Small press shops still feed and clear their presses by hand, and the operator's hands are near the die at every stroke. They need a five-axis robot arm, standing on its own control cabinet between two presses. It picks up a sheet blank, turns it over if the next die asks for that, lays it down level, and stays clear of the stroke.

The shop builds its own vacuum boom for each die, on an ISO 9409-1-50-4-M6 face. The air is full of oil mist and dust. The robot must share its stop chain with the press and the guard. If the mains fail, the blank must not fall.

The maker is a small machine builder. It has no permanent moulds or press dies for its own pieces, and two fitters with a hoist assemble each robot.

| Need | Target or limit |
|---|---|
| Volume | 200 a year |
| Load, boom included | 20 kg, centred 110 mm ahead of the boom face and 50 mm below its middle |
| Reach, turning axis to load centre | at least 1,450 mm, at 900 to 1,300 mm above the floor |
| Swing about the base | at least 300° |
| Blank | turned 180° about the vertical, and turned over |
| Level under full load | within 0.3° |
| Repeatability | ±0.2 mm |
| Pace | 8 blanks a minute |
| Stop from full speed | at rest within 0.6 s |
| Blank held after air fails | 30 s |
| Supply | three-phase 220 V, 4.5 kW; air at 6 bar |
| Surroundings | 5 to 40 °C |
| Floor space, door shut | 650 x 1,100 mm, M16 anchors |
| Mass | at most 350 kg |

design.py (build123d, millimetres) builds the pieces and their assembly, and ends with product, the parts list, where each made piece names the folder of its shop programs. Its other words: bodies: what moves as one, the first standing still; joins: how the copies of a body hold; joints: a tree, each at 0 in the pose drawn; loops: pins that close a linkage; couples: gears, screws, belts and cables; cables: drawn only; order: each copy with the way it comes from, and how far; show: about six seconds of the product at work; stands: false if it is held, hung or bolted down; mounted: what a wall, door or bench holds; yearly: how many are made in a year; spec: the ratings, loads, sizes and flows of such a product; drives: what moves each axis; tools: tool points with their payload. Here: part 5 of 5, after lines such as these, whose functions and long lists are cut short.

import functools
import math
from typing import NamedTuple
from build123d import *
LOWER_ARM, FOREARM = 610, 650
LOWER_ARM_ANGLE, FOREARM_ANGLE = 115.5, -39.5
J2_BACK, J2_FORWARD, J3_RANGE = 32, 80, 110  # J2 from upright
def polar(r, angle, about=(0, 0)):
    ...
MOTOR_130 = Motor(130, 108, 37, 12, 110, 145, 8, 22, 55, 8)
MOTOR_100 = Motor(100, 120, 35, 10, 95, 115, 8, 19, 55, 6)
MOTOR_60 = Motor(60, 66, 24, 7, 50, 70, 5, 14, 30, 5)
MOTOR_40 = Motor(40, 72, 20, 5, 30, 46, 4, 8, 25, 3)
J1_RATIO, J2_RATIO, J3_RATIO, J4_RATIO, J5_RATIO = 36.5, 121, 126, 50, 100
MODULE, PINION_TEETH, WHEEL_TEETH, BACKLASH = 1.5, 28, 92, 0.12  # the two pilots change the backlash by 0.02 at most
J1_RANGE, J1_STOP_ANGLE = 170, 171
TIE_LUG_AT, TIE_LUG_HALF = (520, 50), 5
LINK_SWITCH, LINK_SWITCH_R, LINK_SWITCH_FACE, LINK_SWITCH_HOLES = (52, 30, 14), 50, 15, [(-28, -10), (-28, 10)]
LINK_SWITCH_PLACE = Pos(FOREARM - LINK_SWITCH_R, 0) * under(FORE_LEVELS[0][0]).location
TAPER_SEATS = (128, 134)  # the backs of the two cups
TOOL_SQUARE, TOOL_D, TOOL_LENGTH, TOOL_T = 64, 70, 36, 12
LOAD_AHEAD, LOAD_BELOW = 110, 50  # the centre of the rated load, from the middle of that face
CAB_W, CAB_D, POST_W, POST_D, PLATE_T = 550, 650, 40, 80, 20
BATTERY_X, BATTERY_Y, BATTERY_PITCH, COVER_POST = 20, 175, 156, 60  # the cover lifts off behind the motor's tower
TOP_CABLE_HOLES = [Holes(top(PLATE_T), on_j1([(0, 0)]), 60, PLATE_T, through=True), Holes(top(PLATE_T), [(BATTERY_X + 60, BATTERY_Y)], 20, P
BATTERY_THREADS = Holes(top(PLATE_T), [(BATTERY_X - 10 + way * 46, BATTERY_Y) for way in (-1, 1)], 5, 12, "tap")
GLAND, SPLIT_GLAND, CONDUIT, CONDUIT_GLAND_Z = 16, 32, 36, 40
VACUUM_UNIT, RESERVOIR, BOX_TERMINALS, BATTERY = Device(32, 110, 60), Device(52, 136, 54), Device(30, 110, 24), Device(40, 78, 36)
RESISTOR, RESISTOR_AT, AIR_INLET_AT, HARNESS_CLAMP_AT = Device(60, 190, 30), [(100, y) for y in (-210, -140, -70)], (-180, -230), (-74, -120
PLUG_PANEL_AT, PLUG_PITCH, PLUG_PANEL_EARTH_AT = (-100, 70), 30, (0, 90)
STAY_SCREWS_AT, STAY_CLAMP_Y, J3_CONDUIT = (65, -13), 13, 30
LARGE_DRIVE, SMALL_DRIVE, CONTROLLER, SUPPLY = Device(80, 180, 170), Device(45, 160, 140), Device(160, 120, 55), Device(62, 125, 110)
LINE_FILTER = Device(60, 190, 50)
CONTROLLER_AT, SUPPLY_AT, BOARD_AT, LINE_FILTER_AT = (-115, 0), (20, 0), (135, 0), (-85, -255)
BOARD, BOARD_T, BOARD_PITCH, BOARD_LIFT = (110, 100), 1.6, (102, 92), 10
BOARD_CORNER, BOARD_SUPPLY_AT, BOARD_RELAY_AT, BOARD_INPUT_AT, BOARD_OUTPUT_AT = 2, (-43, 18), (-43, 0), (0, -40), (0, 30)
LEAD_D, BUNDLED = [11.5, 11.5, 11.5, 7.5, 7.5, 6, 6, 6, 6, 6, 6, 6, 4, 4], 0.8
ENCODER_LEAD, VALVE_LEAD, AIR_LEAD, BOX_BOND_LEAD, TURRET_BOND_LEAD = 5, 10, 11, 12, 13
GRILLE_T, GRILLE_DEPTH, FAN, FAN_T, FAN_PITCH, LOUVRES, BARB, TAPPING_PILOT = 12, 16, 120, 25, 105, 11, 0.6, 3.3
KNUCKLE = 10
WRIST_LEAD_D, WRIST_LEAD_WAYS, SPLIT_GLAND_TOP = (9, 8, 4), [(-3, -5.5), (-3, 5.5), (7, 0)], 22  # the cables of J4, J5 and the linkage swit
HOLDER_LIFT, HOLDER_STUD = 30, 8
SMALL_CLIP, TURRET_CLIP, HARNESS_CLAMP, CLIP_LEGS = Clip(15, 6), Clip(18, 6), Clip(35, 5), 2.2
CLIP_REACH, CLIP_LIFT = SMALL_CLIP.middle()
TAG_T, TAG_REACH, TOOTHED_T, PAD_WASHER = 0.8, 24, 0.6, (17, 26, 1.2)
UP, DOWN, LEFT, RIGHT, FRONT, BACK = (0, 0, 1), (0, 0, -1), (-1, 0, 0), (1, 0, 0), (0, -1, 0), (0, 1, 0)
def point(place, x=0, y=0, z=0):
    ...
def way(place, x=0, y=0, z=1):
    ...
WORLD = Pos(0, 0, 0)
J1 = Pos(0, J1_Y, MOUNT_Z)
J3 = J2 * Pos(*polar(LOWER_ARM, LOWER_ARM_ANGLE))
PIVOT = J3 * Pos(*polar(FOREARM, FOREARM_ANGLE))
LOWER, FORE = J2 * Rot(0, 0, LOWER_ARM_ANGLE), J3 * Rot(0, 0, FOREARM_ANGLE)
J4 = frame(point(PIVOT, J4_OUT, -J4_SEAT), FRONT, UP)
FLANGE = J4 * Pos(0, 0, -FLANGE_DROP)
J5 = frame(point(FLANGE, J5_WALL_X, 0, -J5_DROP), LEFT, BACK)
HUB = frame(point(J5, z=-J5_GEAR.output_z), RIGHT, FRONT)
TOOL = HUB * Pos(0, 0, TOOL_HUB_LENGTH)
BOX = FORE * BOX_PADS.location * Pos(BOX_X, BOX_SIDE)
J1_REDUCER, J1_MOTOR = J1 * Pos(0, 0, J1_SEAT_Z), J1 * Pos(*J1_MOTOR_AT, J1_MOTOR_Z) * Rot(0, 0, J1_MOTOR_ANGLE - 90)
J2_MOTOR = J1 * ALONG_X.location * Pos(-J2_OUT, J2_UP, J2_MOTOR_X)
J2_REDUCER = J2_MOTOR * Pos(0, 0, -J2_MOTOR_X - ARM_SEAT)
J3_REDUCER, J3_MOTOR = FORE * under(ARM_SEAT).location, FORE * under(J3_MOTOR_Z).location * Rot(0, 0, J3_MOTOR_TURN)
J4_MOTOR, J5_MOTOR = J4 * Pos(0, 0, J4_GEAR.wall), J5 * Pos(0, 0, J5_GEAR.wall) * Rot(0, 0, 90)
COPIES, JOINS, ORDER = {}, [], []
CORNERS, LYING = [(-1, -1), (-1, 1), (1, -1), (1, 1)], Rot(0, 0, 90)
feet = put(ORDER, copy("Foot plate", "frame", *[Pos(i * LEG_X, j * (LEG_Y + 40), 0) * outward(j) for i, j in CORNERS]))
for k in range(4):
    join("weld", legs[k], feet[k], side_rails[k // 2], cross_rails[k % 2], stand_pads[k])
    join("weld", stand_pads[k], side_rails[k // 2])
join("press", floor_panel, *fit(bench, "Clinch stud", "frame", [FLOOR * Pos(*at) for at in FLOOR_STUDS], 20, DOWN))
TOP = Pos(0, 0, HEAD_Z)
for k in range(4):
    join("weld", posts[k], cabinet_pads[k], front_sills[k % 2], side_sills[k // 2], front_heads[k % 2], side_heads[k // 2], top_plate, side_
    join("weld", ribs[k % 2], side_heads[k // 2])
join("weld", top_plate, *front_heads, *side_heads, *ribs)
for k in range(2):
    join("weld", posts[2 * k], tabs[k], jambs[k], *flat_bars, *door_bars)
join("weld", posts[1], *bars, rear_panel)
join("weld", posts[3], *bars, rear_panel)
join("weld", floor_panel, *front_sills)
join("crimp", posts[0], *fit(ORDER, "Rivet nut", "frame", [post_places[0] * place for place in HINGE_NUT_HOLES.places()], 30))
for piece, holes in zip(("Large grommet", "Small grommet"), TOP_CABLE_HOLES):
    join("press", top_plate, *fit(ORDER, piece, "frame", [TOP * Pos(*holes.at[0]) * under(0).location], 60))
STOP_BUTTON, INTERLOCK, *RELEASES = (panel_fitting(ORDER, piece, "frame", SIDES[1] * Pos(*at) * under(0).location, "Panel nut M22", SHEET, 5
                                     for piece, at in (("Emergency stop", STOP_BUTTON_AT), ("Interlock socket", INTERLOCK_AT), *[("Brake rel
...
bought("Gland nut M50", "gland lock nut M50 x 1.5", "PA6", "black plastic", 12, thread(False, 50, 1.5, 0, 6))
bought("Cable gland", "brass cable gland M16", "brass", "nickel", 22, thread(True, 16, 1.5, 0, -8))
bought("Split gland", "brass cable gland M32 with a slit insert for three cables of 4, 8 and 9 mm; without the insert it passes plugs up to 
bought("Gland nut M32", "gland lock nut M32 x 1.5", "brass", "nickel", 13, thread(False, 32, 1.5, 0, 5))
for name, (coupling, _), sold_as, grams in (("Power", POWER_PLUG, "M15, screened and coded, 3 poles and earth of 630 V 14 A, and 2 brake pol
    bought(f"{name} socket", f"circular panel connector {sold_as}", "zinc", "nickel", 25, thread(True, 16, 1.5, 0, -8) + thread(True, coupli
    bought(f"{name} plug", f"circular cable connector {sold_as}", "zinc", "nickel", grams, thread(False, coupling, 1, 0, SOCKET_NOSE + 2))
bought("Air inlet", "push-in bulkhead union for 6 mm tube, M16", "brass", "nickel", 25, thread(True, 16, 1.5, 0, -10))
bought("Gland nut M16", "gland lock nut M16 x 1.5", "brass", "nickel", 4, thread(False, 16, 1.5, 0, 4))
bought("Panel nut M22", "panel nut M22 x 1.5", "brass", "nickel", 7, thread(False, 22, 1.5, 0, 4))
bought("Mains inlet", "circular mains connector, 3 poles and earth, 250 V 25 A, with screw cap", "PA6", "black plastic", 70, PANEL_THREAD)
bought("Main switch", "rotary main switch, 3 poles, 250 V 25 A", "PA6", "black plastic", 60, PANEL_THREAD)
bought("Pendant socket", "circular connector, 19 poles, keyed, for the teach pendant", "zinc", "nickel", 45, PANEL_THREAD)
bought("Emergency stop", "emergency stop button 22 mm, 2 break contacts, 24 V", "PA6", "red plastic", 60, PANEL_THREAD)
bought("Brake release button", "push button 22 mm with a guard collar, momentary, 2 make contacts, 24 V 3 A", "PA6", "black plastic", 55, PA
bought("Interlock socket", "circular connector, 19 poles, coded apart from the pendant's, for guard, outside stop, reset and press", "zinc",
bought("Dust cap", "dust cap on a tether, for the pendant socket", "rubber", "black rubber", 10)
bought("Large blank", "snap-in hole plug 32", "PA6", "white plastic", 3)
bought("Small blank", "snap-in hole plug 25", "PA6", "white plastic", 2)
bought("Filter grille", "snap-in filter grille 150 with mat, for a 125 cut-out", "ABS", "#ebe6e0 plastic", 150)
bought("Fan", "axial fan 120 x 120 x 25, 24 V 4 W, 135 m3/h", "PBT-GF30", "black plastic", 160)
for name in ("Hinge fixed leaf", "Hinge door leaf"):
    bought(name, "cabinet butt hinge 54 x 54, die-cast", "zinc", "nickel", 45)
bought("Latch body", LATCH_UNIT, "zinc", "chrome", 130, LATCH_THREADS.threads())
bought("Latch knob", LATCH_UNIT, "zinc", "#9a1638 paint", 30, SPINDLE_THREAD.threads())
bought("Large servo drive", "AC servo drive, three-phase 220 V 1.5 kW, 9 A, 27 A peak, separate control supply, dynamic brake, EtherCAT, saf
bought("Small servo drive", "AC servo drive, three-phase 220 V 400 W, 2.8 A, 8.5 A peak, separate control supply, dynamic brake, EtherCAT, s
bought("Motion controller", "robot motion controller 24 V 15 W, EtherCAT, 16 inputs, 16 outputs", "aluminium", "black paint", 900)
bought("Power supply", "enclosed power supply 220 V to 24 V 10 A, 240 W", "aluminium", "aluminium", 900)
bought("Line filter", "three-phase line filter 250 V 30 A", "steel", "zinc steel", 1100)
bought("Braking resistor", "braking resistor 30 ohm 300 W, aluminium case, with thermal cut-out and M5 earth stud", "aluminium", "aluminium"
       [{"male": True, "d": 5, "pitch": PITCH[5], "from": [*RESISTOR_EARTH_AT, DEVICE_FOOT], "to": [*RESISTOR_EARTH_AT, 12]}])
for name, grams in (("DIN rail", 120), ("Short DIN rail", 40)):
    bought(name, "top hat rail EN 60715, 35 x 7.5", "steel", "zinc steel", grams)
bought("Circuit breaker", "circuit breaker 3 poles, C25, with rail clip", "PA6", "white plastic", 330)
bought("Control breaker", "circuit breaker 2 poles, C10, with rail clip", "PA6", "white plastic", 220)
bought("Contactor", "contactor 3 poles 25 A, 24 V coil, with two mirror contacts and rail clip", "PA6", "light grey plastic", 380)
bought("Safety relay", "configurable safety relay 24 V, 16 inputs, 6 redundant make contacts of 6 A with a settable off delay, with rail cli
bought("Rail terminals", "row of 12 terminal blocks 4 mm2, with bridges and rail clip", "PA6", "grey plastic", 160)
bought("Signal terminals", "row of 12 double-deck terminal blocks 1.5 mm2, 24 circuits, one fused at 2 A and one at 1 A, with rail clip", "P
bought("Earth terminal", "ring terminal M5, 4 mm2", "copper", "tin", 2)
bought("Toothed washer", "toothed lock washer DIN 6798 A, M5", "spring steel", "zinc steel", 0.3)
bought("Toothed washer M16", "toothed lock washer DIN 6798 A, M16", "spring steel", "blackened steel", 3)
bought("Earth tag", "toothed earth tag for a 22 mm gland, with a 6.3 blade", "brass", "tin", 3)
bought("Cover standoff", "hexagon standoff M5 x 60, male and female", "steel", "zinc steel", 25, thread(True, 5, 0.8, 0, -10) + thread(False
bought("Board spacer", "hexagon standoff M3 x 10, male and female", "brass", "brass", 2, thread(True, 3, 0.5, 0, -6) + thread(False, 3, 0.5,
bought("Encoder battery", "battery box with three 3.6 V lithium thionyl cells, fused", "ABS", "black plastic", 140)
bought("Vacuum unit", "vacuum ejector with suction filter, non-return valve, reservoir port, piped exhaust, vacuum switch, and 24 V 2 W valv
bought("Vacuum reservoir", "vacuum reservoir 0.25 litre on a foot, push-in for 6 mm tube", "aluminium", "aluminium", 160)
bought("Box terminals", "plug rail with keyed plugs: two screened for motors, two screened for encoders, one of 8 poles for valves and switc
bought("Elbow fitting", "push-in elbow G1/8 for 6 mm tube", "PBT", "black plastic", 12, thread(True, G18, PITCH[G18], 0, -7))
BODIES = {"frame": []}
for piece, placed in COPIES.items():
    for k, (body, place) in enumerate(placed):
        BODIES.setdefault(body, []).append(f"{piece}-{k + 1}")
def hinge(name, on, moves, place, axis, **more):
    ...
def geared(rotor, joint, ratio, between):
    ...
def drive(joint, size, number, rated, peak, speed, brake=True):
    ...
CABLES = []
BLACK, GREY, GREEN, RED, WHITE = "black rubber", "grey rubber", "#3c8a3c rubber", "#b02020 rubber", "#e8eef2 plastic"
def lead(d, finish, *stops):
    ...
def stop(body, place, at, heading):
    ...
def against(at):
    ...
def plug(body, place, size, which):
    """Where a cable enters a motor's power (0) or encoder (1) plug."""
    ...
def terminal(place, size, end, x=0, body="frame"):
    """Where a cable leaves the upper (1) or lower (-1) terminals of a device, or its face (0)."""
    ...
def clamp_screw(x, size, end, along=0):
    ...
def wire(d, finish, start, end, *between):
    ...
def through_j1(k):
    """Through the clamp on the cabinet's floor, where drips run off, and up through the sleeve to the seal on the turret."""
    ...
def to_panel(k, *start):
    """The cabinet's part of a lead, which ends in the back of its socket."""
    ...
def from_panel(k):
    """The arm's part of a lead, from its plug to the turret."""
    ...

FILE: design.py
# Supply rails and what they reach
# Three-phase 220 V AC, 16 A at the motors' 4.5 kW: mains inlet > main switch > breaker C25 > line filter > contactor 1 > contactor 2 > rail terminals (9 for the phases, 3 for earth) > the five drives.
# Control supply, 220 V AC, 2 A: line filter > control breaker C10 > the power supply, and L1C and L2C of the five drives. It lies ahead of the contactors, so bus, positions and alarms outlast a stop.
# J1, J2 and J3 each brake into a resistor of their own. The three cut-outs lie in series in the feed of both contactor coils, so a hot resistor takes the mains off the drives.
# Earth: inlet > its own screw on the backplate > one bond each to the cabinet's frame, door, plug panel, the three resistors, turret and junction box, and from the box to wrist and turn-over bracket.
# The stand is bonded by toothed washers, the strip by its tag, and each motor by the earth core of its cable.
# 24 V DC, 10 A: power supply > controller (0.7 A), safety relay and contactor coils (0.6 A), two fans (0.4 A), the valve rail of the brake board (0.2 A, fused at 1 A), the vacuum and linkage switches (0.1 A, fused at 1 A), and the brake release (fused at 2 A).
# 24 V DC for the brakes, 2.9 A: brake board > a redundant contact of the safety relay > back to the brake rail of the board, fused at 5 A.
# Brake release: fused terminal > the second mirror contact of each contactor > four buttons. With the drives off, each puts both poles straight onto one brake for as long as it is held, whatever relay and controller do.
# A diode on the board keeps it from the other brakes. The arm is slung before J2 or J3 is released, and the drives' dynamic brakes slow it. Without mains, a 24 V battery on the interlock socket feeds the buttons.
# J1 and J2: large drives 1 and 2 (27 A peak), each by a screened power cable 4 x 1.5 + 2 x 0.5 mm2, 11.5 across, that also feeds the brake, and an encoder cable, through the J1 sleeve.
# J3: large drive 3, the same two cables, through the sleeve, the clip on the turret and a loop to the stay on the lower arm, and up the two hanging conduits to the stay on the forearm.
# J4 and J5: the small drives (8.5 A peak), each by a screened power cable of 0.5 mm2 and a screened encoder cable of its own in the main conduit > plugs in the box > one hybrid cable each, which parts for the power and the encoder plug.
# Every motor and encoder cable has a plug at its drive, and parts at the plug panel. With those plugs, the air hose and two ring terminals undone, the arm lifts off with its harness, and one lead can be drawn out alone.
# Brakes of J1, J2, J3 and J5 (0.9, 0.9, 0.8 and 0.3 A), supply and release valve (0.1 A each): six outputs of the brake board, which the controller switches.
# Signal terminals, 22 of 24: four brakes (8), two valves (4), vacuum and linkage switch with their fused supply (4), the resistors' cut-outs (4), the feed of the brake release (2).
# Safety relay, 14 of 16 inputs: the stop buttons of cabinet and pendant in series (2), outside stop buttons of fence and press (2), enabling switch (2, counts in teach), guard (2, counts in run),
# the pendant's key for teach and run (2), reset (1), the contactors' mirror contacts (1), the resistors' cut-outs (1), the linkage switch (1; bridged in teach while reset is held, to jog back).
# Its contacts: the contactors (1), safe torque off (2), the brake rail (1), the press's stop chain (2). At a stop the press's chain opens at once and the controller ramps the arm down in 0.4 s;
# after 0.5 s the other contacts open whatever the controller does, and the brakes close (stop category 1).
# The interlock socket, 19 poles: guard (4), outside stop buttons (4), reset (1), the press's stop chain (4), its top dead centre signal (1), the stroke permit (1), 24 V (2), the release battery (2).
# The reset button stands outside the guard, and the pendant with its key is kept there: no one goes near the arm to start it.
# Encoder cells: battery box > from drive to drive. Air, 6 bar, from the plant's filter and regulator: union in the floor > one 6 mm hose through sleeve and main conduit > vacuum unit; the exhaust leaves the box by the silencer.
# Vacuum: ejector > non-return valve > reservoir > release valve > 6 mm tube > tool head > two tubes to the boom. Without current the ejector runs and the cups stay on the reservoir.
# The harness is gripped on the cabinet's floor and in the turret's seal, so the twist of J1 spreads over the 1 m between them and reaches no plug.
DRIVE_SIZES = [LARGE_DRIVE] * 3 + [SMALL_DRIVE] * 2
in_front = lambda x, y, z, heading: stop("frame", WORLD, (x, y, z), heading)  # clear of the gear on the backplate
on_turret = lambda x, y, z, heading: stop("turret", J1, (x, y, z), heading)
barrel = lambda body, place: stop(body, place, (18, 0, 2.5), RIGHT)  # of a ring terminal
for k, place in enumerate(DRIVES):
    for n, x in ((k, -10), (ENCODER_LEAD + k, 12)):
        to_panel(n, terminal(place, DRIVE_SIZES[k], 1, x), stop("frame", place, (x, 16, LARGE_DRIVE.depth + 54), FRONT), in_front(point(SOCKETS[n])[0], 60, 600, (0, 0.2, -1)))
to_panel(VALVE_LEAD, clamp_screw(SIGNALS_X, SIGNALS, -1, -26), in_front(50, 130, 490, (-1, 0, -0.5)))
in_stay = lambda body, which, heading: stop(body, STAY_CLAMPS[body][which], (0, 0, HOLDER_LIFT), heading)
for which, first in enumerate((0, ENCODER_LEAD)):
    d = LEAD_D[first]
    lead(d, BLACK, *from_panel(first), on_turret(58 + 12 * which, -10 + 6 * which, 246, (1, 0, 0)), on_turret(150, 70, 236 + 30 * which, (0.2, 1, 0)), on_turret(122, 150, 232 + 54 * which, (-1, 0.7, 0)), plug("turret", J1_MOTOR, MOTOR_130, which))
    lead(d, BLACK, *from_panel(first + 1), on_turret(60 + 30 * which, -45, 300 - 14 * which, (0.5, -0.2, 1)), plug("turret", J2_MOTOR, MOTOR_130, which))
    to_clip = [on_turret(6 + 6 * which, -44, 296, (0.25, -0.4, 1)), on_turret(42 + 4 * which, -82, 336, (0.85, -0.5, 0)), stop("turret", CLIP, (0, TURRET_CLIP.middle()[0] - 3 + 9 * which, TURRET_CLIP.middle()[1]), LEFT)]
    service_loop = [on_turret(146, -84 + 9 * which, 188, (1, 0.2, 0)), on_turret(212, -56 + 9 * which, 250, UP), on_turret(140 + 20 * which, -34 + 9 * which, 316, (-1, 0.1, 0.25))]  # the arm takes it up as it reaches out
    hanging = [in_stay("lower arm", which, LEFT), stop("lower arm", WORLD, (88 + 62 * which, 84 + 8 * which, 1724), (0.15, 0.45, 1)), stop("forearm", WORLD, (160 + 62 * which, 182, 1864), (-0.1, 0.4, 1)), in_stay("forearm", which, RIGHT)]
    lead(d, BLACK, *from_panel(first + 2), *to_clip, *service_loop, *hanging, plug("forearm", J3_MOTOR, MOTOR_100, which))
    lead(J3_CONDUIT, BLACK, *hanging)  # corrugated conduit; its clamps are furthest apart with the forearm folded
# the conduit is gripped on the turret and at the box; it slides in its two guides, and the loop over the elbow gives what the shoulder takes
in_holder = lambda body, place, heading: stop(body, place, (0, 0, HOLDER_LIFT), heading)
MAIN_CONDUIT = [stop("turret", HOLDERS[0], (-12, 0, HOLDER_LIFT), RIGHT), in_holder("turret", HOLDERS[0], RIGHT), stop("lower arm", WORLD, (-160, -178, 1450), UP), in_holder("lower arm", HOLDERS[1], RIGHT),
                in_holder("plate", HOLDERS[2], RIGHT), stop("plate", WORLD, (-176, 72, 2140), (0.3, 0.05, 1)), stop("forearm", WORLD, (-60, 72, 2296), (1, 0.1, 0.85)), stop("forearm", WORLD, (50, 84, 2340), (1, 0.1, -0.2)), stop("forearm", WORLD, (96, 86, 2262), (-0.1, 0, -1)),
                stop("forearm", CONDUIT_GLAND, (0, 0, 32), DOWN)]
lead(CONDUIT, BLACK, *MAIN_CONDUIT)  # corrugated conduit
to_box = lambda lane: [on_turret(-56, -6 + lane, 240, (-1, 0.1, 0)), on_turret(-122, 26 + lane, 196, (-0.6, 0, -1)), *MAIN_CONDUIT, stop("forearm", CONDUIT_GLAND, (0, lane, -14), DOWN)]
box_plug = lambda x: against(terminal(JUNCTION, BOX_TERMINALS, 1, x, "forearm"))
lead(LEAD_D[AIR_LEAD], BLACK, stop("frame", AIR_INLET, (0, 0, -22), DOWN), in_front(-190, -110, 400, BACK), in_front(-140, -44, 350, (1, -0.2, -0.5)), *through_j1(AIR_LEAD), *to_box(-12), against(terminal(VACUUM, VACUUM_UNIT, 1, body="forearm")))
for k in (3, 4):  # power and encoder of J4 and J5
    lead(LEAD_D[k], BLACK, *from_panel(k), *to_box(6 * k - 24), box_plug(5 * k - 25))
    lead(LEAD_D[ENCODER_LEAD + k], BLACK, *from_panel(ENCODER_LEAD + k), *to_box(5 * k - 10), box_plug(5 * k - 15))
lead(LEAD_D[VALVE_LEAD], BLACK, *from_panel(VALVE_LEAD), *to_box(3), box_plug(10))  # valves, vacuum switch and linkage switch
MAINS_EARTH, FRAME_SCREW, DOOR_SCREW, TURRET_SCREW, BOX_SCREW, PANEL_SCREW, *RESISTOR_SCREWS = EARTHS
off_earth = lambda place: [barrel("frame", place), stop("frame", place, (32, 0, 24), UP)]
over_panel = lambda x: in_front(x, PLUG_PANEL_AT[1], 426, FRONT)
lead(LEAD_D[BOX_BOND_LEAD], GREEN, *off_earth(BOX_SCREW), over_panel(-40), *through_j1(BOX_BOND_LEAD), *to_box(9), against(barrel("forearm", BOX_EARTH)))
lead(LEAD_D[TURRET_BOND_LEAD], GREEN, *off_earth(TURRET_SCREW), over_panel(-50), *through_j1(TURRET_BOND_LEAD), on_turret(14, -52, 300, (0.3, -0.5, 1)), on_turret(50, -88, 328, (0.85, -0.5, 0)),
     stop("turret", CLIP, (0, TURRET_CLIP.middle()[0] + 3.5, TURRET_CLIP.middle()[1] - 5), LEFT), on_turret(112, -100, 232, (0.3, 0, -1)), against(barrel("turret", TURRET_BOND)))
lead(4, GREEN, *off_earth(FRAME_SCREW), in_front(-160, 206, 424, LEFT), in_front(-222, 228, 446, (-0.3, 1, 0)), against(barrel("frame", FRAME_BOND)))
lead(4, GREEN, *off_earth(PANEL_SCREW), in_front(0, 104, 400, (-1, -0.7, 0)), against(barrel("frame", PANEL_BOND)))
for k, (screw_place, bond) in enumerate(zip(RESISTOR_SCREWS, RESISTOR_BONDS)):
    lead(4, GREEN, *off_earth(screw_place), in_front(10 - 5 * k, 20, 350, (-0.7, -1, -0.2)), stop("frame", bond, (42 + 5 * k, -26, 14), BACK), against(barrel("frame", bond)))
out_of_box = lambda gland, way_at, top_z: [stop("forearm", gland, (*way_at, z), UP) for z in (-10, top_z)]
to_wrist = lambda k: [stop("forearm", BOX, (70, 6 * k - 16, 58), (1, -0.3, -0.1)), *out_of_box(WRIST_GLAND, WRIST_LEAD_WAYS[k], SPLIT_GLAND_TOP)]
along_forearm = lambda z: [stop("forearm", FORE, (TIE_X, 62, z), (1, -0.12, 0)), stop("forearm", FORE, (*TIE_LUG_AT, z), (1, 0, 0))]
on_wrist = lambda x, y, z, heading: stop("wrist", PIVOT, (x, y, z), heading)
TIE_X, J5_TIE_Z = 352, 62
# from the forearm's lug the leads bow out on the far side of the wrist, which gives them the length that the raised forearm takes
J4_FORK, J5_FORK = on_wrist(36, 52, -132, (0.8, -0.6, 0)), stop("flange", J5_MOTOR, (24, 6, J5_TIE_Z), DOWN)
TO_J4 = [*to_wrist(0), *along_forearm(10), on_wrist(-26, 106, -36, (0.1, 0.1, -1)), on_wrist(-14, 96, -108, (0.5, -0.5, -0.7)), J4_FORK]
lead(WRIST_LEAD_D[0], BLACK, terminal(JUNCTION, BOX_TERMINALS, -1, -8, "forearm"), *TO_J4, on_wrist(80, 38, -100, (0.4, 0, 0.9)), plug("wrist", J4_MOTOR, MOTOR_60, 0))
lead(5, BLACK, J4_FORK, plug("wrist", J4_MOTOR, MOTOR_60, 1))
# a self-retracting spiral of three turns stands between the clips on wrist and turn-over bracket; it gives 0.45 m, and lies round the reducer as J4 makes a turn either way
SPIRAL_AT, SPIRAL_R, SPIRAL_TOP, SPIRAL_PITCH, SPIRAL_TURNS = (-70, 76), 24, 72, 18, 3
in_clip = lambda body, place, k: stop(body, place, (0, CLIP_REACH + 7 * k - 3, CLIP_LIFT), way(place.inverse(), *DOWN))
spiral = lambda k: [stop("wrist", FLANGE, (*polar(SPIRAL_R, 90 * n, SPIRAL_AT), SPIRAL_TOP - 8 * k - SPIRAL_PITCH * n / 4), (*polar(1, 90 * n + 90), -0.12)) for n in range(4 * SPIRAL_TURNS - 1)]
round_j4 = lambda k: [on_wrist(-34 - 7 * k, 90, -64, (0.3, -0.1, -1)), on_wrist(18 - 7 * k, 74 - 4 * k, -108, (0.8, -0.6, 0.1)), in_clip("wrist", WRIST_CLIP, k), *spiral(k), in_clip("flange", J5_CLIP, k)]
TO_J5 = [*to_wrist(1), *along_forearm(-10), *round_j4(0), J5_FORK]
lead(WRIST_LEAD_D[1], BLACK, terminal(JUNCTION, BOX_TERMINALS, -1, 8, "forearm"), *TO_J5, stop("flange", J5_MOTOR, (22, 42, 28), (-0.6, 1, 0)), plug("flange", J5_MOTOR, MOTOR_40, 0))
lead(5, BLACK, J5_FORK, stop("flange", J5_MOTOR, (20, 46, 60), (-0.5, 0.6, 1)), plug("flange", J5_MOTOR, MOTOR_40, 1))
lead(WRIST_LEAD_D[2], BLACK, terminal(JUNCTION, BOX_TERMINALS, -1, 0, "forearm"), *to_wrist(2), stop("forearm", FORE, (TIE_X, 60, -25), (1, -0.12, 0)), stop("forearm", FORE, (500, 44, -40), (1, -0.3, -0.3)),
     stop("forearm", FORE * LINK_SWITCH_PLACE, (LINK_SWITCH_FACE - LINK_SWITCH[0], 0, LINK_SWITCH[2] / 2), RIGHT))
from_box_earth = [barrel("forearm", BOX_EARTH), stop("forearm", BOX, (-40, 20, 75), RIGHT)]  # the earth cores of the two hybrid cables
lead(3, GREEN, *from_box_earth, *TO_J4, on_wrist(92, 8, -72, (0.3, -1, 0.3)), against(barrel("wrist", WRIST_BOND)))
lead(3, GREEN, *from_box_earth, *TO_J5, stop("flange", J5_MOTOR, (34, 32, 20), DOWN), against(barrel("flange", J5_BOND)))
round_j5 = [stop(body, HUB, at, heading) for body, at, heading in (("flange", (48, 0, -46), (0.1, -0.3, 1)), ("flange", (34, -18, 16), (-0.5, -1, 0.4)), ("tool", (-10, -30, 22), (-1, 0.4, 0)), ("tool", (-38, 14, 22), (0, 1, 0.1)))]  # three quarters of a turn round the hub
lead(6, BLACK, terminal(VACUUM, VACUUM_UNIT, -1, body="forearm"), *out_of_box(TUBE_GLAND, (0, 0), 20), *along_forearm(-17), *round_j4(1), *round_j5, stop("tool", FEED, (19, 0, 15), LEFT))
for outlet, end in zip(OUTLETS, ((100, 0, 15), (60, 0, 24))):  # the tubes that the boom takes
    lead(6, BLACK, stop("tool", outlet, (19, 0, 15), RIGHT), stop("tool", outlet, end, (1, 0, (end[2] - 15) / 20)))
wire(6, BLACK, terminal(VACUUM, VACUUM_UNIT, 0, -8, "forearm"), terminal(VESSEL, RESERVOIR._replace(depth=RESERVOIR.depth + 8), 0, body="forearm"))
wire(4, BLACK, terminal(JUNCTION, BOX_TERMINALS, 0, body="forearm"), terminal(VACUUM, VACUUM_UNIT, 0, body="forearm"))
wire(6, BLACK, terminal(VACUUM, VACUUM_UNIT, -1, 8, "forearm"), stop("forearm", SILENCER, (0, 0, -16), DOWN), stop("forearm", BOX, (84, 30, 80), (1, -0.5, 0)))  # exhaust
lead(3, WHITE, *[stop("forearm", FORE, (TIE_X, y, z), heading) for y, z, heading in ((68, 0, UP), (44, 42, FRONT), (-6, 42, FRONT), (-19, 0, DOWN), (-6, -42, BACK), (44, -42, BACK), (68, -4, UP))])  # cable tie
lead(2, BLACK, *[stop("forearm", FORE, (TIE_LUG_AT[0], TIE_LUG_AT[1] + y, z), heading) for y, z, heading in ((-2, 0, UP), (-2, 16, (0, 1, 1)), (12, 6, DOWN), (7, -20, (0, -1, -1)), (-4, -18, UP), (-2, -2, UP))])  # cable tie
lead(2, BLACK, *[stop("flange", J5_MOTOR, (x, y, J5_TIE_Z), heading) for x, y, heading in ((29, 3, BACK), (8, 22, LEFT), (-21, 9, FRONT), (-9, -22, RIGHT), (14, -20, (1, 0.8, 0)), (29, 1, BACK))])  # cable tie

behind = lambda place, depth: stop("frame", place, (0, 0, -depth), DOWN)
FILTER, SUPPLY_PLACE, CONTROLLER_PLACE = ON_PLATE * Pos(*LINE_FILTER_AT) * LYING, ON_PLATE * Pos(*SUPPLY_AT), ON_PLATE * Pos(*CONTROLLER_AT)
board_terminal = lambda x, y: stop("frame", PCB, (x, y, BOARD_T), UP)
wire(10, BLACK, behind(MAINS, 28), behind(SWITCH, 45))
wire(10, BLACK, stop("frame", SWITCH, (6, 0, -45), DOWN), clamp_screw(BREAKER_X, BREAKER, 1))
lead(4, GREEN, *off_earth(MAINS_EARTH), over_panel(-150), against(stop("frame", MAINS, (-6, 0, -28), DOWN)))
wire(4, GREEN, stop("frame", MAINS, (0, -6, -28), DOWN), stop("frame", EARTH_TAG, (TAG_REACH, 0, TAG_T), UP))
lead(4, GREEN, *off_earth(DOOR_SCREW), in_front(-205, -170, 760, FRONT), stop("door", WORLD, (-190, -260, 720), (0, -1, 0.2)), against(barrel("door", DOOR_EARTH)))
wire(8, BLACK, clamp_screw(BREAKER_X, BREAKER, -1), terminal(FILTER, LINE_FILTER, 1))
wire(8, BLACK, terminal(FILTER, LINE_FILTER, -1), clamp_screw(CONTACTOR_X[0], CONTACTOR, -1, -10))
wire(6, BLACK, terminal(FILTER, LINE_FILTER, -1, 14), clamp_screw(CONTROL_BREAKER_X, CONTROL_BREAKER, -1))
wire(6, BLACK, clamp_screw(CONTROL_BREAKER_X, CONTROL_BREAKER, 1, 8), terminal(SUPPLY_PLACE, SUPPLY, -1), in_front(-40, 100, 650, (1, 0, 0.5)))
control_in = lambda k, side: terminal(DRIVES[k], DRIVE_SIZES[k], -1, 12 + 3 * side)  # L1C and L2C
wire(5, BLACK, clamp_screw(CONTROL_BREAKER_X, CONTROL_BREAKER, 1, -8), control_in(0, -1), in_front(-130, 40, 740, UP))
for k in range(4):
    wire(5, BLACK, control_in(k, 1), control_in(k + 1, -1), in_front(point(DRIVES[k])[0] + 50, 40, 850, RIGHT))
power_terminal = lambda end, x: stop("frame", LOWER_RAIL, (x, end * (TERMINALS.h / 2 - 8), 3 + 0.7 * TERMINALS.depth), UP)
wire(8, BLACK, clamp_screw(CONTACTOR_X[0], CONTACTOR, 1, -10), clamp_screw(CONTACTOR_X[1], CONTACTOR, 1, 10))
wire(8, BLACK, clamp_screw(CONTACTOR_X[1], CONTACTOR, -1, 10), power_terminal(-1, -30), in_front(40, 140, 500, (1, 0, -1)))
for k, place in enumerate(DRIVES):
    wire(7, BLACK, power_terminal(1, 14 * k - 28), terminal(place, DRIVE_SIZES[k], -1, -10), in_front(30 * k + 30, 96, 600, (0, -0.4, 1)), in_front(60 * k - 100, 40, 760, UP))
wire(5, GREY, terminal(CONTROLLER_PLACE, CONTROLLER, 1, -50), terminal(DRIVES[0], LARGE_DRIVE, 0, -8), in_front(-150, 55, 810, UP))  # EtherCAT, and on from drive to drive
for k in range(4):
    wire(5, GREY, terminal(DRIVES[k], DRIVE_SIZES[k], 0, 8), terminal(DRIVES[k + 1], DRIVE_SIZES[k + 1], 0, -8))
    for end in (-1, 1):  # safe torque off, and the encoder cells
        wire(3, RED, terminal(DRIVES[k], DRIVE_SIZES[k], end, 4), terminal(DRIVES[k + 1], DRIVE_SIZES[k + 1], end, 0))
wire(3, RED, clamp_screw(SAFETY_RELAY_X, SAFETY_RELAY, 1, 9), terminal(DRIVES[0], LARGE_DRIVE, -1), in_front(-90, 50, 720, (-1, 0, 1)))
for n, k in enumerate((0, 1, 2, 4)):  # to the brake cores of the power cables
    wire(3, RED, clamp_screw(SIGNALS_X, SIGNALS, 1, 10 * n - 26), terminal(DRIVES[k], DRIVE_SIZES[k], 1, -0.3 * DRIVE_SIZES[k].w), in_front(60 * n - 20, 40, 880, UP))
wire(3, GREY, clamp_screw(SIGNALS_X, SIGNALS, 1, 26), terminal(CONTROLLER_PLACE, CONTROLLER, -1, 25), in_front(20, 110, 650, LEFT))  # from the vacuum switch
wire(3, GREY, clamp_screw(SIGNALS_X, SIGNALS, 1, 30), clamp_screw(SAFETY_RELAY_X, SAFETY_RELAY, 1, 30), in_front(124, 124, 634, LEFT))  # from the linkage switch
for k, place in enumerate(RESISTORS):
    wire(6, RED, terminal(DRIVES[k], LARGE_DRIVE, -1, 20), terminal(place, RESISTOR, 1), in_front(20 * k - 20, 20, 620, DOWN))
    wire(3, GREY, terminal(place, RESISTOR, -1), clamp_screw(SIGNALS_X, SIGNALS, -1, 14 + 6 * k), in_front(180, 60, 460 + 10 * k, BACK))  # its cut-out
wire(5, RED, terminal(SUPPLY_PLACE, SUPPLY, 1, -16), terminal(CONTROLLER_PLACE, CONTROLLER, 1, 50))
wire(5, RED, terminal(SUPPLY_PLACE, SUPPLY, 1, -6), clamp_screw(SAFETY_RELAY_X, SAFETY_RELAY, 1), in_front(36, 100, 700, DOWN))
wire(5, RED, terminal(SUPPLY_PLACE, SUPPLY, 1, 4), board_terminal(*BOARD_SUPPLY_AT))
wire(4, RED, clamp_screw(SAFETY_RELAY_X, SAFETY_RELAY, 1, 18), board_terminal(*BOARD_RELAY_AT), in_front(60, 120, 690, (1, 0, 1)))  # the brake rail, out to its safety contact and back
wire(3, GREY, clamp_screw(SAFETY_RELAY_X, SAFETY_RELAY, 1, -18), terminal(CONTROLLER_PLACE, CONTROLLER, -1, 38))  # tells the controller of a stop and of the mode
wire(6, BLACK, terminal(CONTROLLER_PLACE, CONTROLLER, -1, 50), board_terminal(*BOARD_INPUT_AT), in_front(20, 150, 650, RIGHT))
wire(7, BLACK, board_terminal(*BOARD_OUTPUT_AT), clamp_screw(SIGNALS_X, SIGNALS, -1), in_front(130, 150, 660, DOWN))
# the contactor coils: 24 V > the cut-outs, in series on the signal terminals > an input and a contact of the safety relay > both coils
wire(4, RED, terminal(SUPPLY_PLACE, SUPPLY, 1, 0), clamp_screw(SIGNALS_X, SIGNALS, 1, 22), in_front(110, 100, 720, (0.5, 0, -1)))  # it also feeds the two fused terminals
wire(3, RED, clamp_screw(SIGNALS_X, SIGNALS, 1, 18), clamp_screw(SAFETY_RELAY_X, SAFETY_RELAY, 1, 26), in_front(116, 130, 640, LEFT))
for x in CONTACTOR_X:
    wire(4, RED, clamp_screw(SAFETY_RELAY_X, SAFETY_RELAY, -1, x / 8 - 18), clamp_screw(x, CONTACTOR, -1), in_front((x + 36) / 2, 126, 520, LEFT))
# the first mirror contacts, in series, tell the relay that both contactors have dropped
wire(3, GREY, clamp_screw(SAFETY_RELAY_X, SAFETY_RELAY, -1, -30), clamp_screw(CONTACTOR_X[0], CONTACTOR, -1, 16))
wire(3, GREY, clamp_screw(CONTACTOR_X[0], CONTACTOR, 1, 16), clamp_screw(CONTACTOR_X[1], CONTACTOR, 1, -16))
wire(3, GREY, clamp_screw(CONTACTOR_X[1], CONTACTOR, -1, -16), clamp_screw(SAFETY_RELAY_X, SAFETY_RELAY, -1, -12))
# the second ones, in series, feed the brake release buttons, each of which has a pair to its brake's terminals
wire(3, RED, clamp_screw(SIGNALS_X, SIGNALS, -1, 8), clamp_screw(CONTACTOR_X[0], CONTACTOR, -1, -18), in_front(40, 120, 510, LEFT))
wire(3, RED, clamp_screw(CONTACTOR_X[0], CONTACTOR, 1, -18), clamp_screw(CONTACTOR_X[1], CONTACTOR, 1, 18), in_front(-29, 136, 624, RIGHT))
release_back = lambda k, x: stop("frame", RELEASES[k], (x, 0, -44), DOWN)
wire(4, RED, clamp_screw(CONTACTOR_X[1], CONTACTOR, -1, 18), release_back(3, -6), in_front(120, 80, 520, (1, -0.3, 0.3)), in_front(196, 56, 900, UP))
for k in range(4):
    wire(4, RED, release_back(k, 0), clamp_screw(SIGNALS_X, SIGNALS, -1, 5 * k - 20), in_front(200, 6 * k + 20, 820, DOWN), in_front(150, 110 + 6 * k, 540, (-0.5, 1, -0.3)))
    if k:
        wire(4, RED, release_back(k, 6), release_back(k - 1, -6))
wire(4, RED, stop("frame", INTERLOCK, (-6, 0, -24), DOWN), release_back(0, 6))  # from the release battery
for k, (place, depth) in enumerate(((STOP_BUTTON, 36), (INTERLOCK, 24))):
    wire(5 + 3 * k, RED, behind(place, depth), clamp_screw(SAFETY_RELAY_X, SAFETY_RELAY, -1, 12 + 12 * k), in_front(200, 12 * k - 20, 800, DOWN), in_front(130, 50 + 12 * k, 530, (-1, 0.4, 0)))
wire(5, GREY, stop("frame", INTERLOCK, (6, 0, -24), DOWN), terminal(CONTROLLER_PLACE, CONTROLLER, -1, 12), in_front(190, -40, 780, DOWN), in_front(20, 60, 670, LEFT))
wire(7, BLACK, behind(PENDANT, 24), terminal(CONTROLLER_PLACE, CONTROLLER, -1))
wire(4, RED, stop("frame", PENDANT, (6, 0, -24), DOWN), clamp_screw(SAFETY_RELAY_X, SAFETY_RELAY, 1, -6))
FAN_LOOP_Z = 680  # the fans' leads hang in a loop beside the hinges, which pays out as the door opens
for k, place in enumerate(FANS):
    for pole, colour in enumerate((RED, BLACK)):
        lane = 4 * (2 * k + pole)
        loop = [in_front(-150, -50, 830 + lane, (-0.3, -1, 0)), in_front(-170, -135, FAN_LOOP_Z + lane, FRONT)]
        wire(2, colour, terminal(SUPPLY_PLACE, SUPPLY, 1, 10 + lane), stop("door", place, (-58, 12 * pole - 6, FAN_T), UP), in_front(-60, 20, 790 + lane, (-1, -1, 0)), *loop, in_front(-205, -200, 850 + lane, (-0.2, -1, 1)), stop("door", WORLD, (-205, -255, 880 + lane), (1, 0, 0.3)))
wire(4, RED, stop("frame", TOP, (BATTERY_THREADS.at[1][0] - 21, BATTERY_Y, PLATE_T + BATTERY.depth), UP), terminal(DRIVES[2], LARGE_DRIVE, 1, 26), stop("frame", TOP, (*TOP_CABLE_HOLES[1].at[0], 40), DOWN), stop("frame", TOP, (*TOP_CABLE_HOLES[1].at[0], -20), DOWN))
lead(2, BLACK, stop("frame", PENDANT, (0, -15, 2), (0, -1, 0.3)), stop("frame", DUST_CAP, (0, 14, 7), (0, -1, 0)), stop("frame", DUST_CAP, (0, 8, 12), (0, -1, 0.3)))  # the cap's tether

product = {
    "name": "Five-axis press-tending robot, 20 kg, on its control cabinet",
    "yearly": 200,

    "pieces": PIECES,
    "bodies": BODIES,
    "joins": JOINS,
    "joints": [
        hinge("J1", "frame", "turret", J1_REDUCER, UP, range=[-J1_RANGE, J1_RANGE]),
        # The controller keeps J3 less J2 between -FOREARM_DIP and FOREARM_RISE, -55 and 60 degrees, and the linkage switch stops the drives 3 degrees past either, whatever the zeros.
        # A jog at 25 degrees a second ends within 2 degrees. So J2 and J3 have their whole range with the other one half out, and the upper parallelogram stays 22 degrees from its dead points.
        hinge("J2", "turret", "lower arm", J2_REDUCER, RIGHT, range=[LOWER_ARM_ANGLE - 90 - J2_BACK, LOWER_ARM_ANGLE - 90 + J2_FORWARD], after={"J3": 53}),
        hinge("J3", "lower arm", "forearm", J3_REDUCER, LEFT, range=[0, J3_RANGE], after={"J2": 52}),
        hinge("wrist pivot", "forearm", "wrist", PIVOT, LEFT),
        hinge("J4", "wrist", "flange", J4, UP, range=[-360, 360]),
        hinge("J5", "flange", "tool", J5, BACK, range=[-180, 180]),
        hinge("plate pivot", "lower arm", "plate", J3 * Pos(0, 0, TAPER_SEATS[0]), LEFT),
        hinge("lower rod pin", "turret", "lower rod", LOWER_ROD, LEFT),
        hinge("upper rod pin", "plate", "upper rod", UPPER_ROD, LEFT),
        hinge("J1 wheel", "turret", "J1 wheel", WHEEL, UP),
        hinge("J1 rotor", "turret", "J1 rotor", J1_MOTOR, UP),
        hinge("J2 rotor", "turret", "J2 rotor", J2_MOTOR, RIGHT),
        hinge("J3 rotor", "forearm", "J3 rotor", J3_MOTOR, LEFT),
        hinge("J4 rotor", "wrist", "J4 rotor", J4_MOTOR, UP),
        hinge("J5 rotor", "flange", "J5 rotor", J5_MOTOR, BACK),
        hinge("door", "frame", "door", HINGES[0] * Pos(0, 0, KNUCKLE / 2 + 1), DOWN, range=[0, 170], after={"latch": 90}, holds_by="hand"),
        hinge("latch", "door", "latch", SPINDLE, FRONT, holds_by=["Latch body-1", "Latch knob-1"]),
    ],
    "loops": [{"between": ["lower rod", "plate"], "at": point(LOWER_ROD, LOWER_ARM), "axis": list(LEFT)}, {"between": ["upper rod", "wrist"], "at": point(UPPER_ROD, FOREARM), "axis": list(LEFT)}],
    "couples": [
        geared("J1 wheel", "J1", -J1_RATIO, ("J1 reducer input", "J1 reducer carrier")),
        {"follows": "J1 rotor", "drive": "J1 wheel", "ratio": -WHEEL_TEETH / PINION_TEETH, "between": ["Pinion-1", "Centre gear-1"]},
        geared("J2 rotor", "J2", J2_RATIO, ("J2 reducer input", "J2 reducer carrier")),
        geared("J3 rotor", "J3", -J3_RATIO, ("J3 reducer input", "J3 reducer carrier")),
        geared("J4 rotor", "J4", -J4_RATIO, ("J4 reducer wave generator", "J4 reducer output")),
        geared("J5 rotor", "J5", -J5_RATIO, ("J5 reducer wave generator", "J5 reducer output")),
    ],
    "drives": [drive("J1", 130, 1, 390, 980, 150), drive("J2", 130, 2, 600, 1500, 148), drive("J3", 100, 1, 245, 612, 210), drive("J4", 60, 1, 39, 98, 480, False), drive("J5", 40, 1, 24, 54, 300)],
    # The 20 kg include the boom; further ahead the load falls so that its moment on J5's bearing stays at 39 N m. A blank that is turned over lies wholly ahead of the head's face, and so clears the wrist.
    # The boom's cups are sized for the stop: a 16 kg blank at full reach and speed pulls sideways with 250 N on the ramp, and 340 N if the brakes close at once.
    # Eight 80 mm cups at 0.8 bar, on oiled sheet with a friction of 0.2, hold 610 N. The boom is the user's
    "tools": [{"on": "Tool head-1", "at": point(TOOL, 0, -LOAD_BELOW, TOOL_LENGTH + LOAD_AHEAD), "payload_kg": 20}],
    "cables": CABLES,
    "order": ORDER,
    "show": [{"move": {"J1": -70, "J2": 40, "J3": 52, "J4": 70}, "seconds": 1.2}, {"move": {"J2": 68, "J3": 68}, "seconds": 0.6}, {"move": {"J2": 40, "J3": 62, "J4": 0}, "seconds": 0.6},
             {"move": {"J1": 105, "J5": 180}, "seconds": 1.5}, {"move": {"J2": 68, "J3": 100}, "seconds": 0.8}, {"move": {"J2": 30, "J3": 45}, "seconds": 0.6},
             {"move": {"J1": 0, "J2": 0, "J3": 0, "J5": 0}, "seconds": 1.1}],
    "stands": False,
    "mounted": feet,  # each by an M16 floor anchor, which is not drawn
    "spec": {"grams": 310000, "volts": 220, "watts": 4500,
             # the vacuum draws air from each outlet of the tool head to its feed
             "flows": [{"of": "air", "bar": 0.8, "in": point(outlet, 16, 0, 15), "out": point(FEED, 16, 0, 15), "bore": 4} for outlet in OUTLETS]},
}
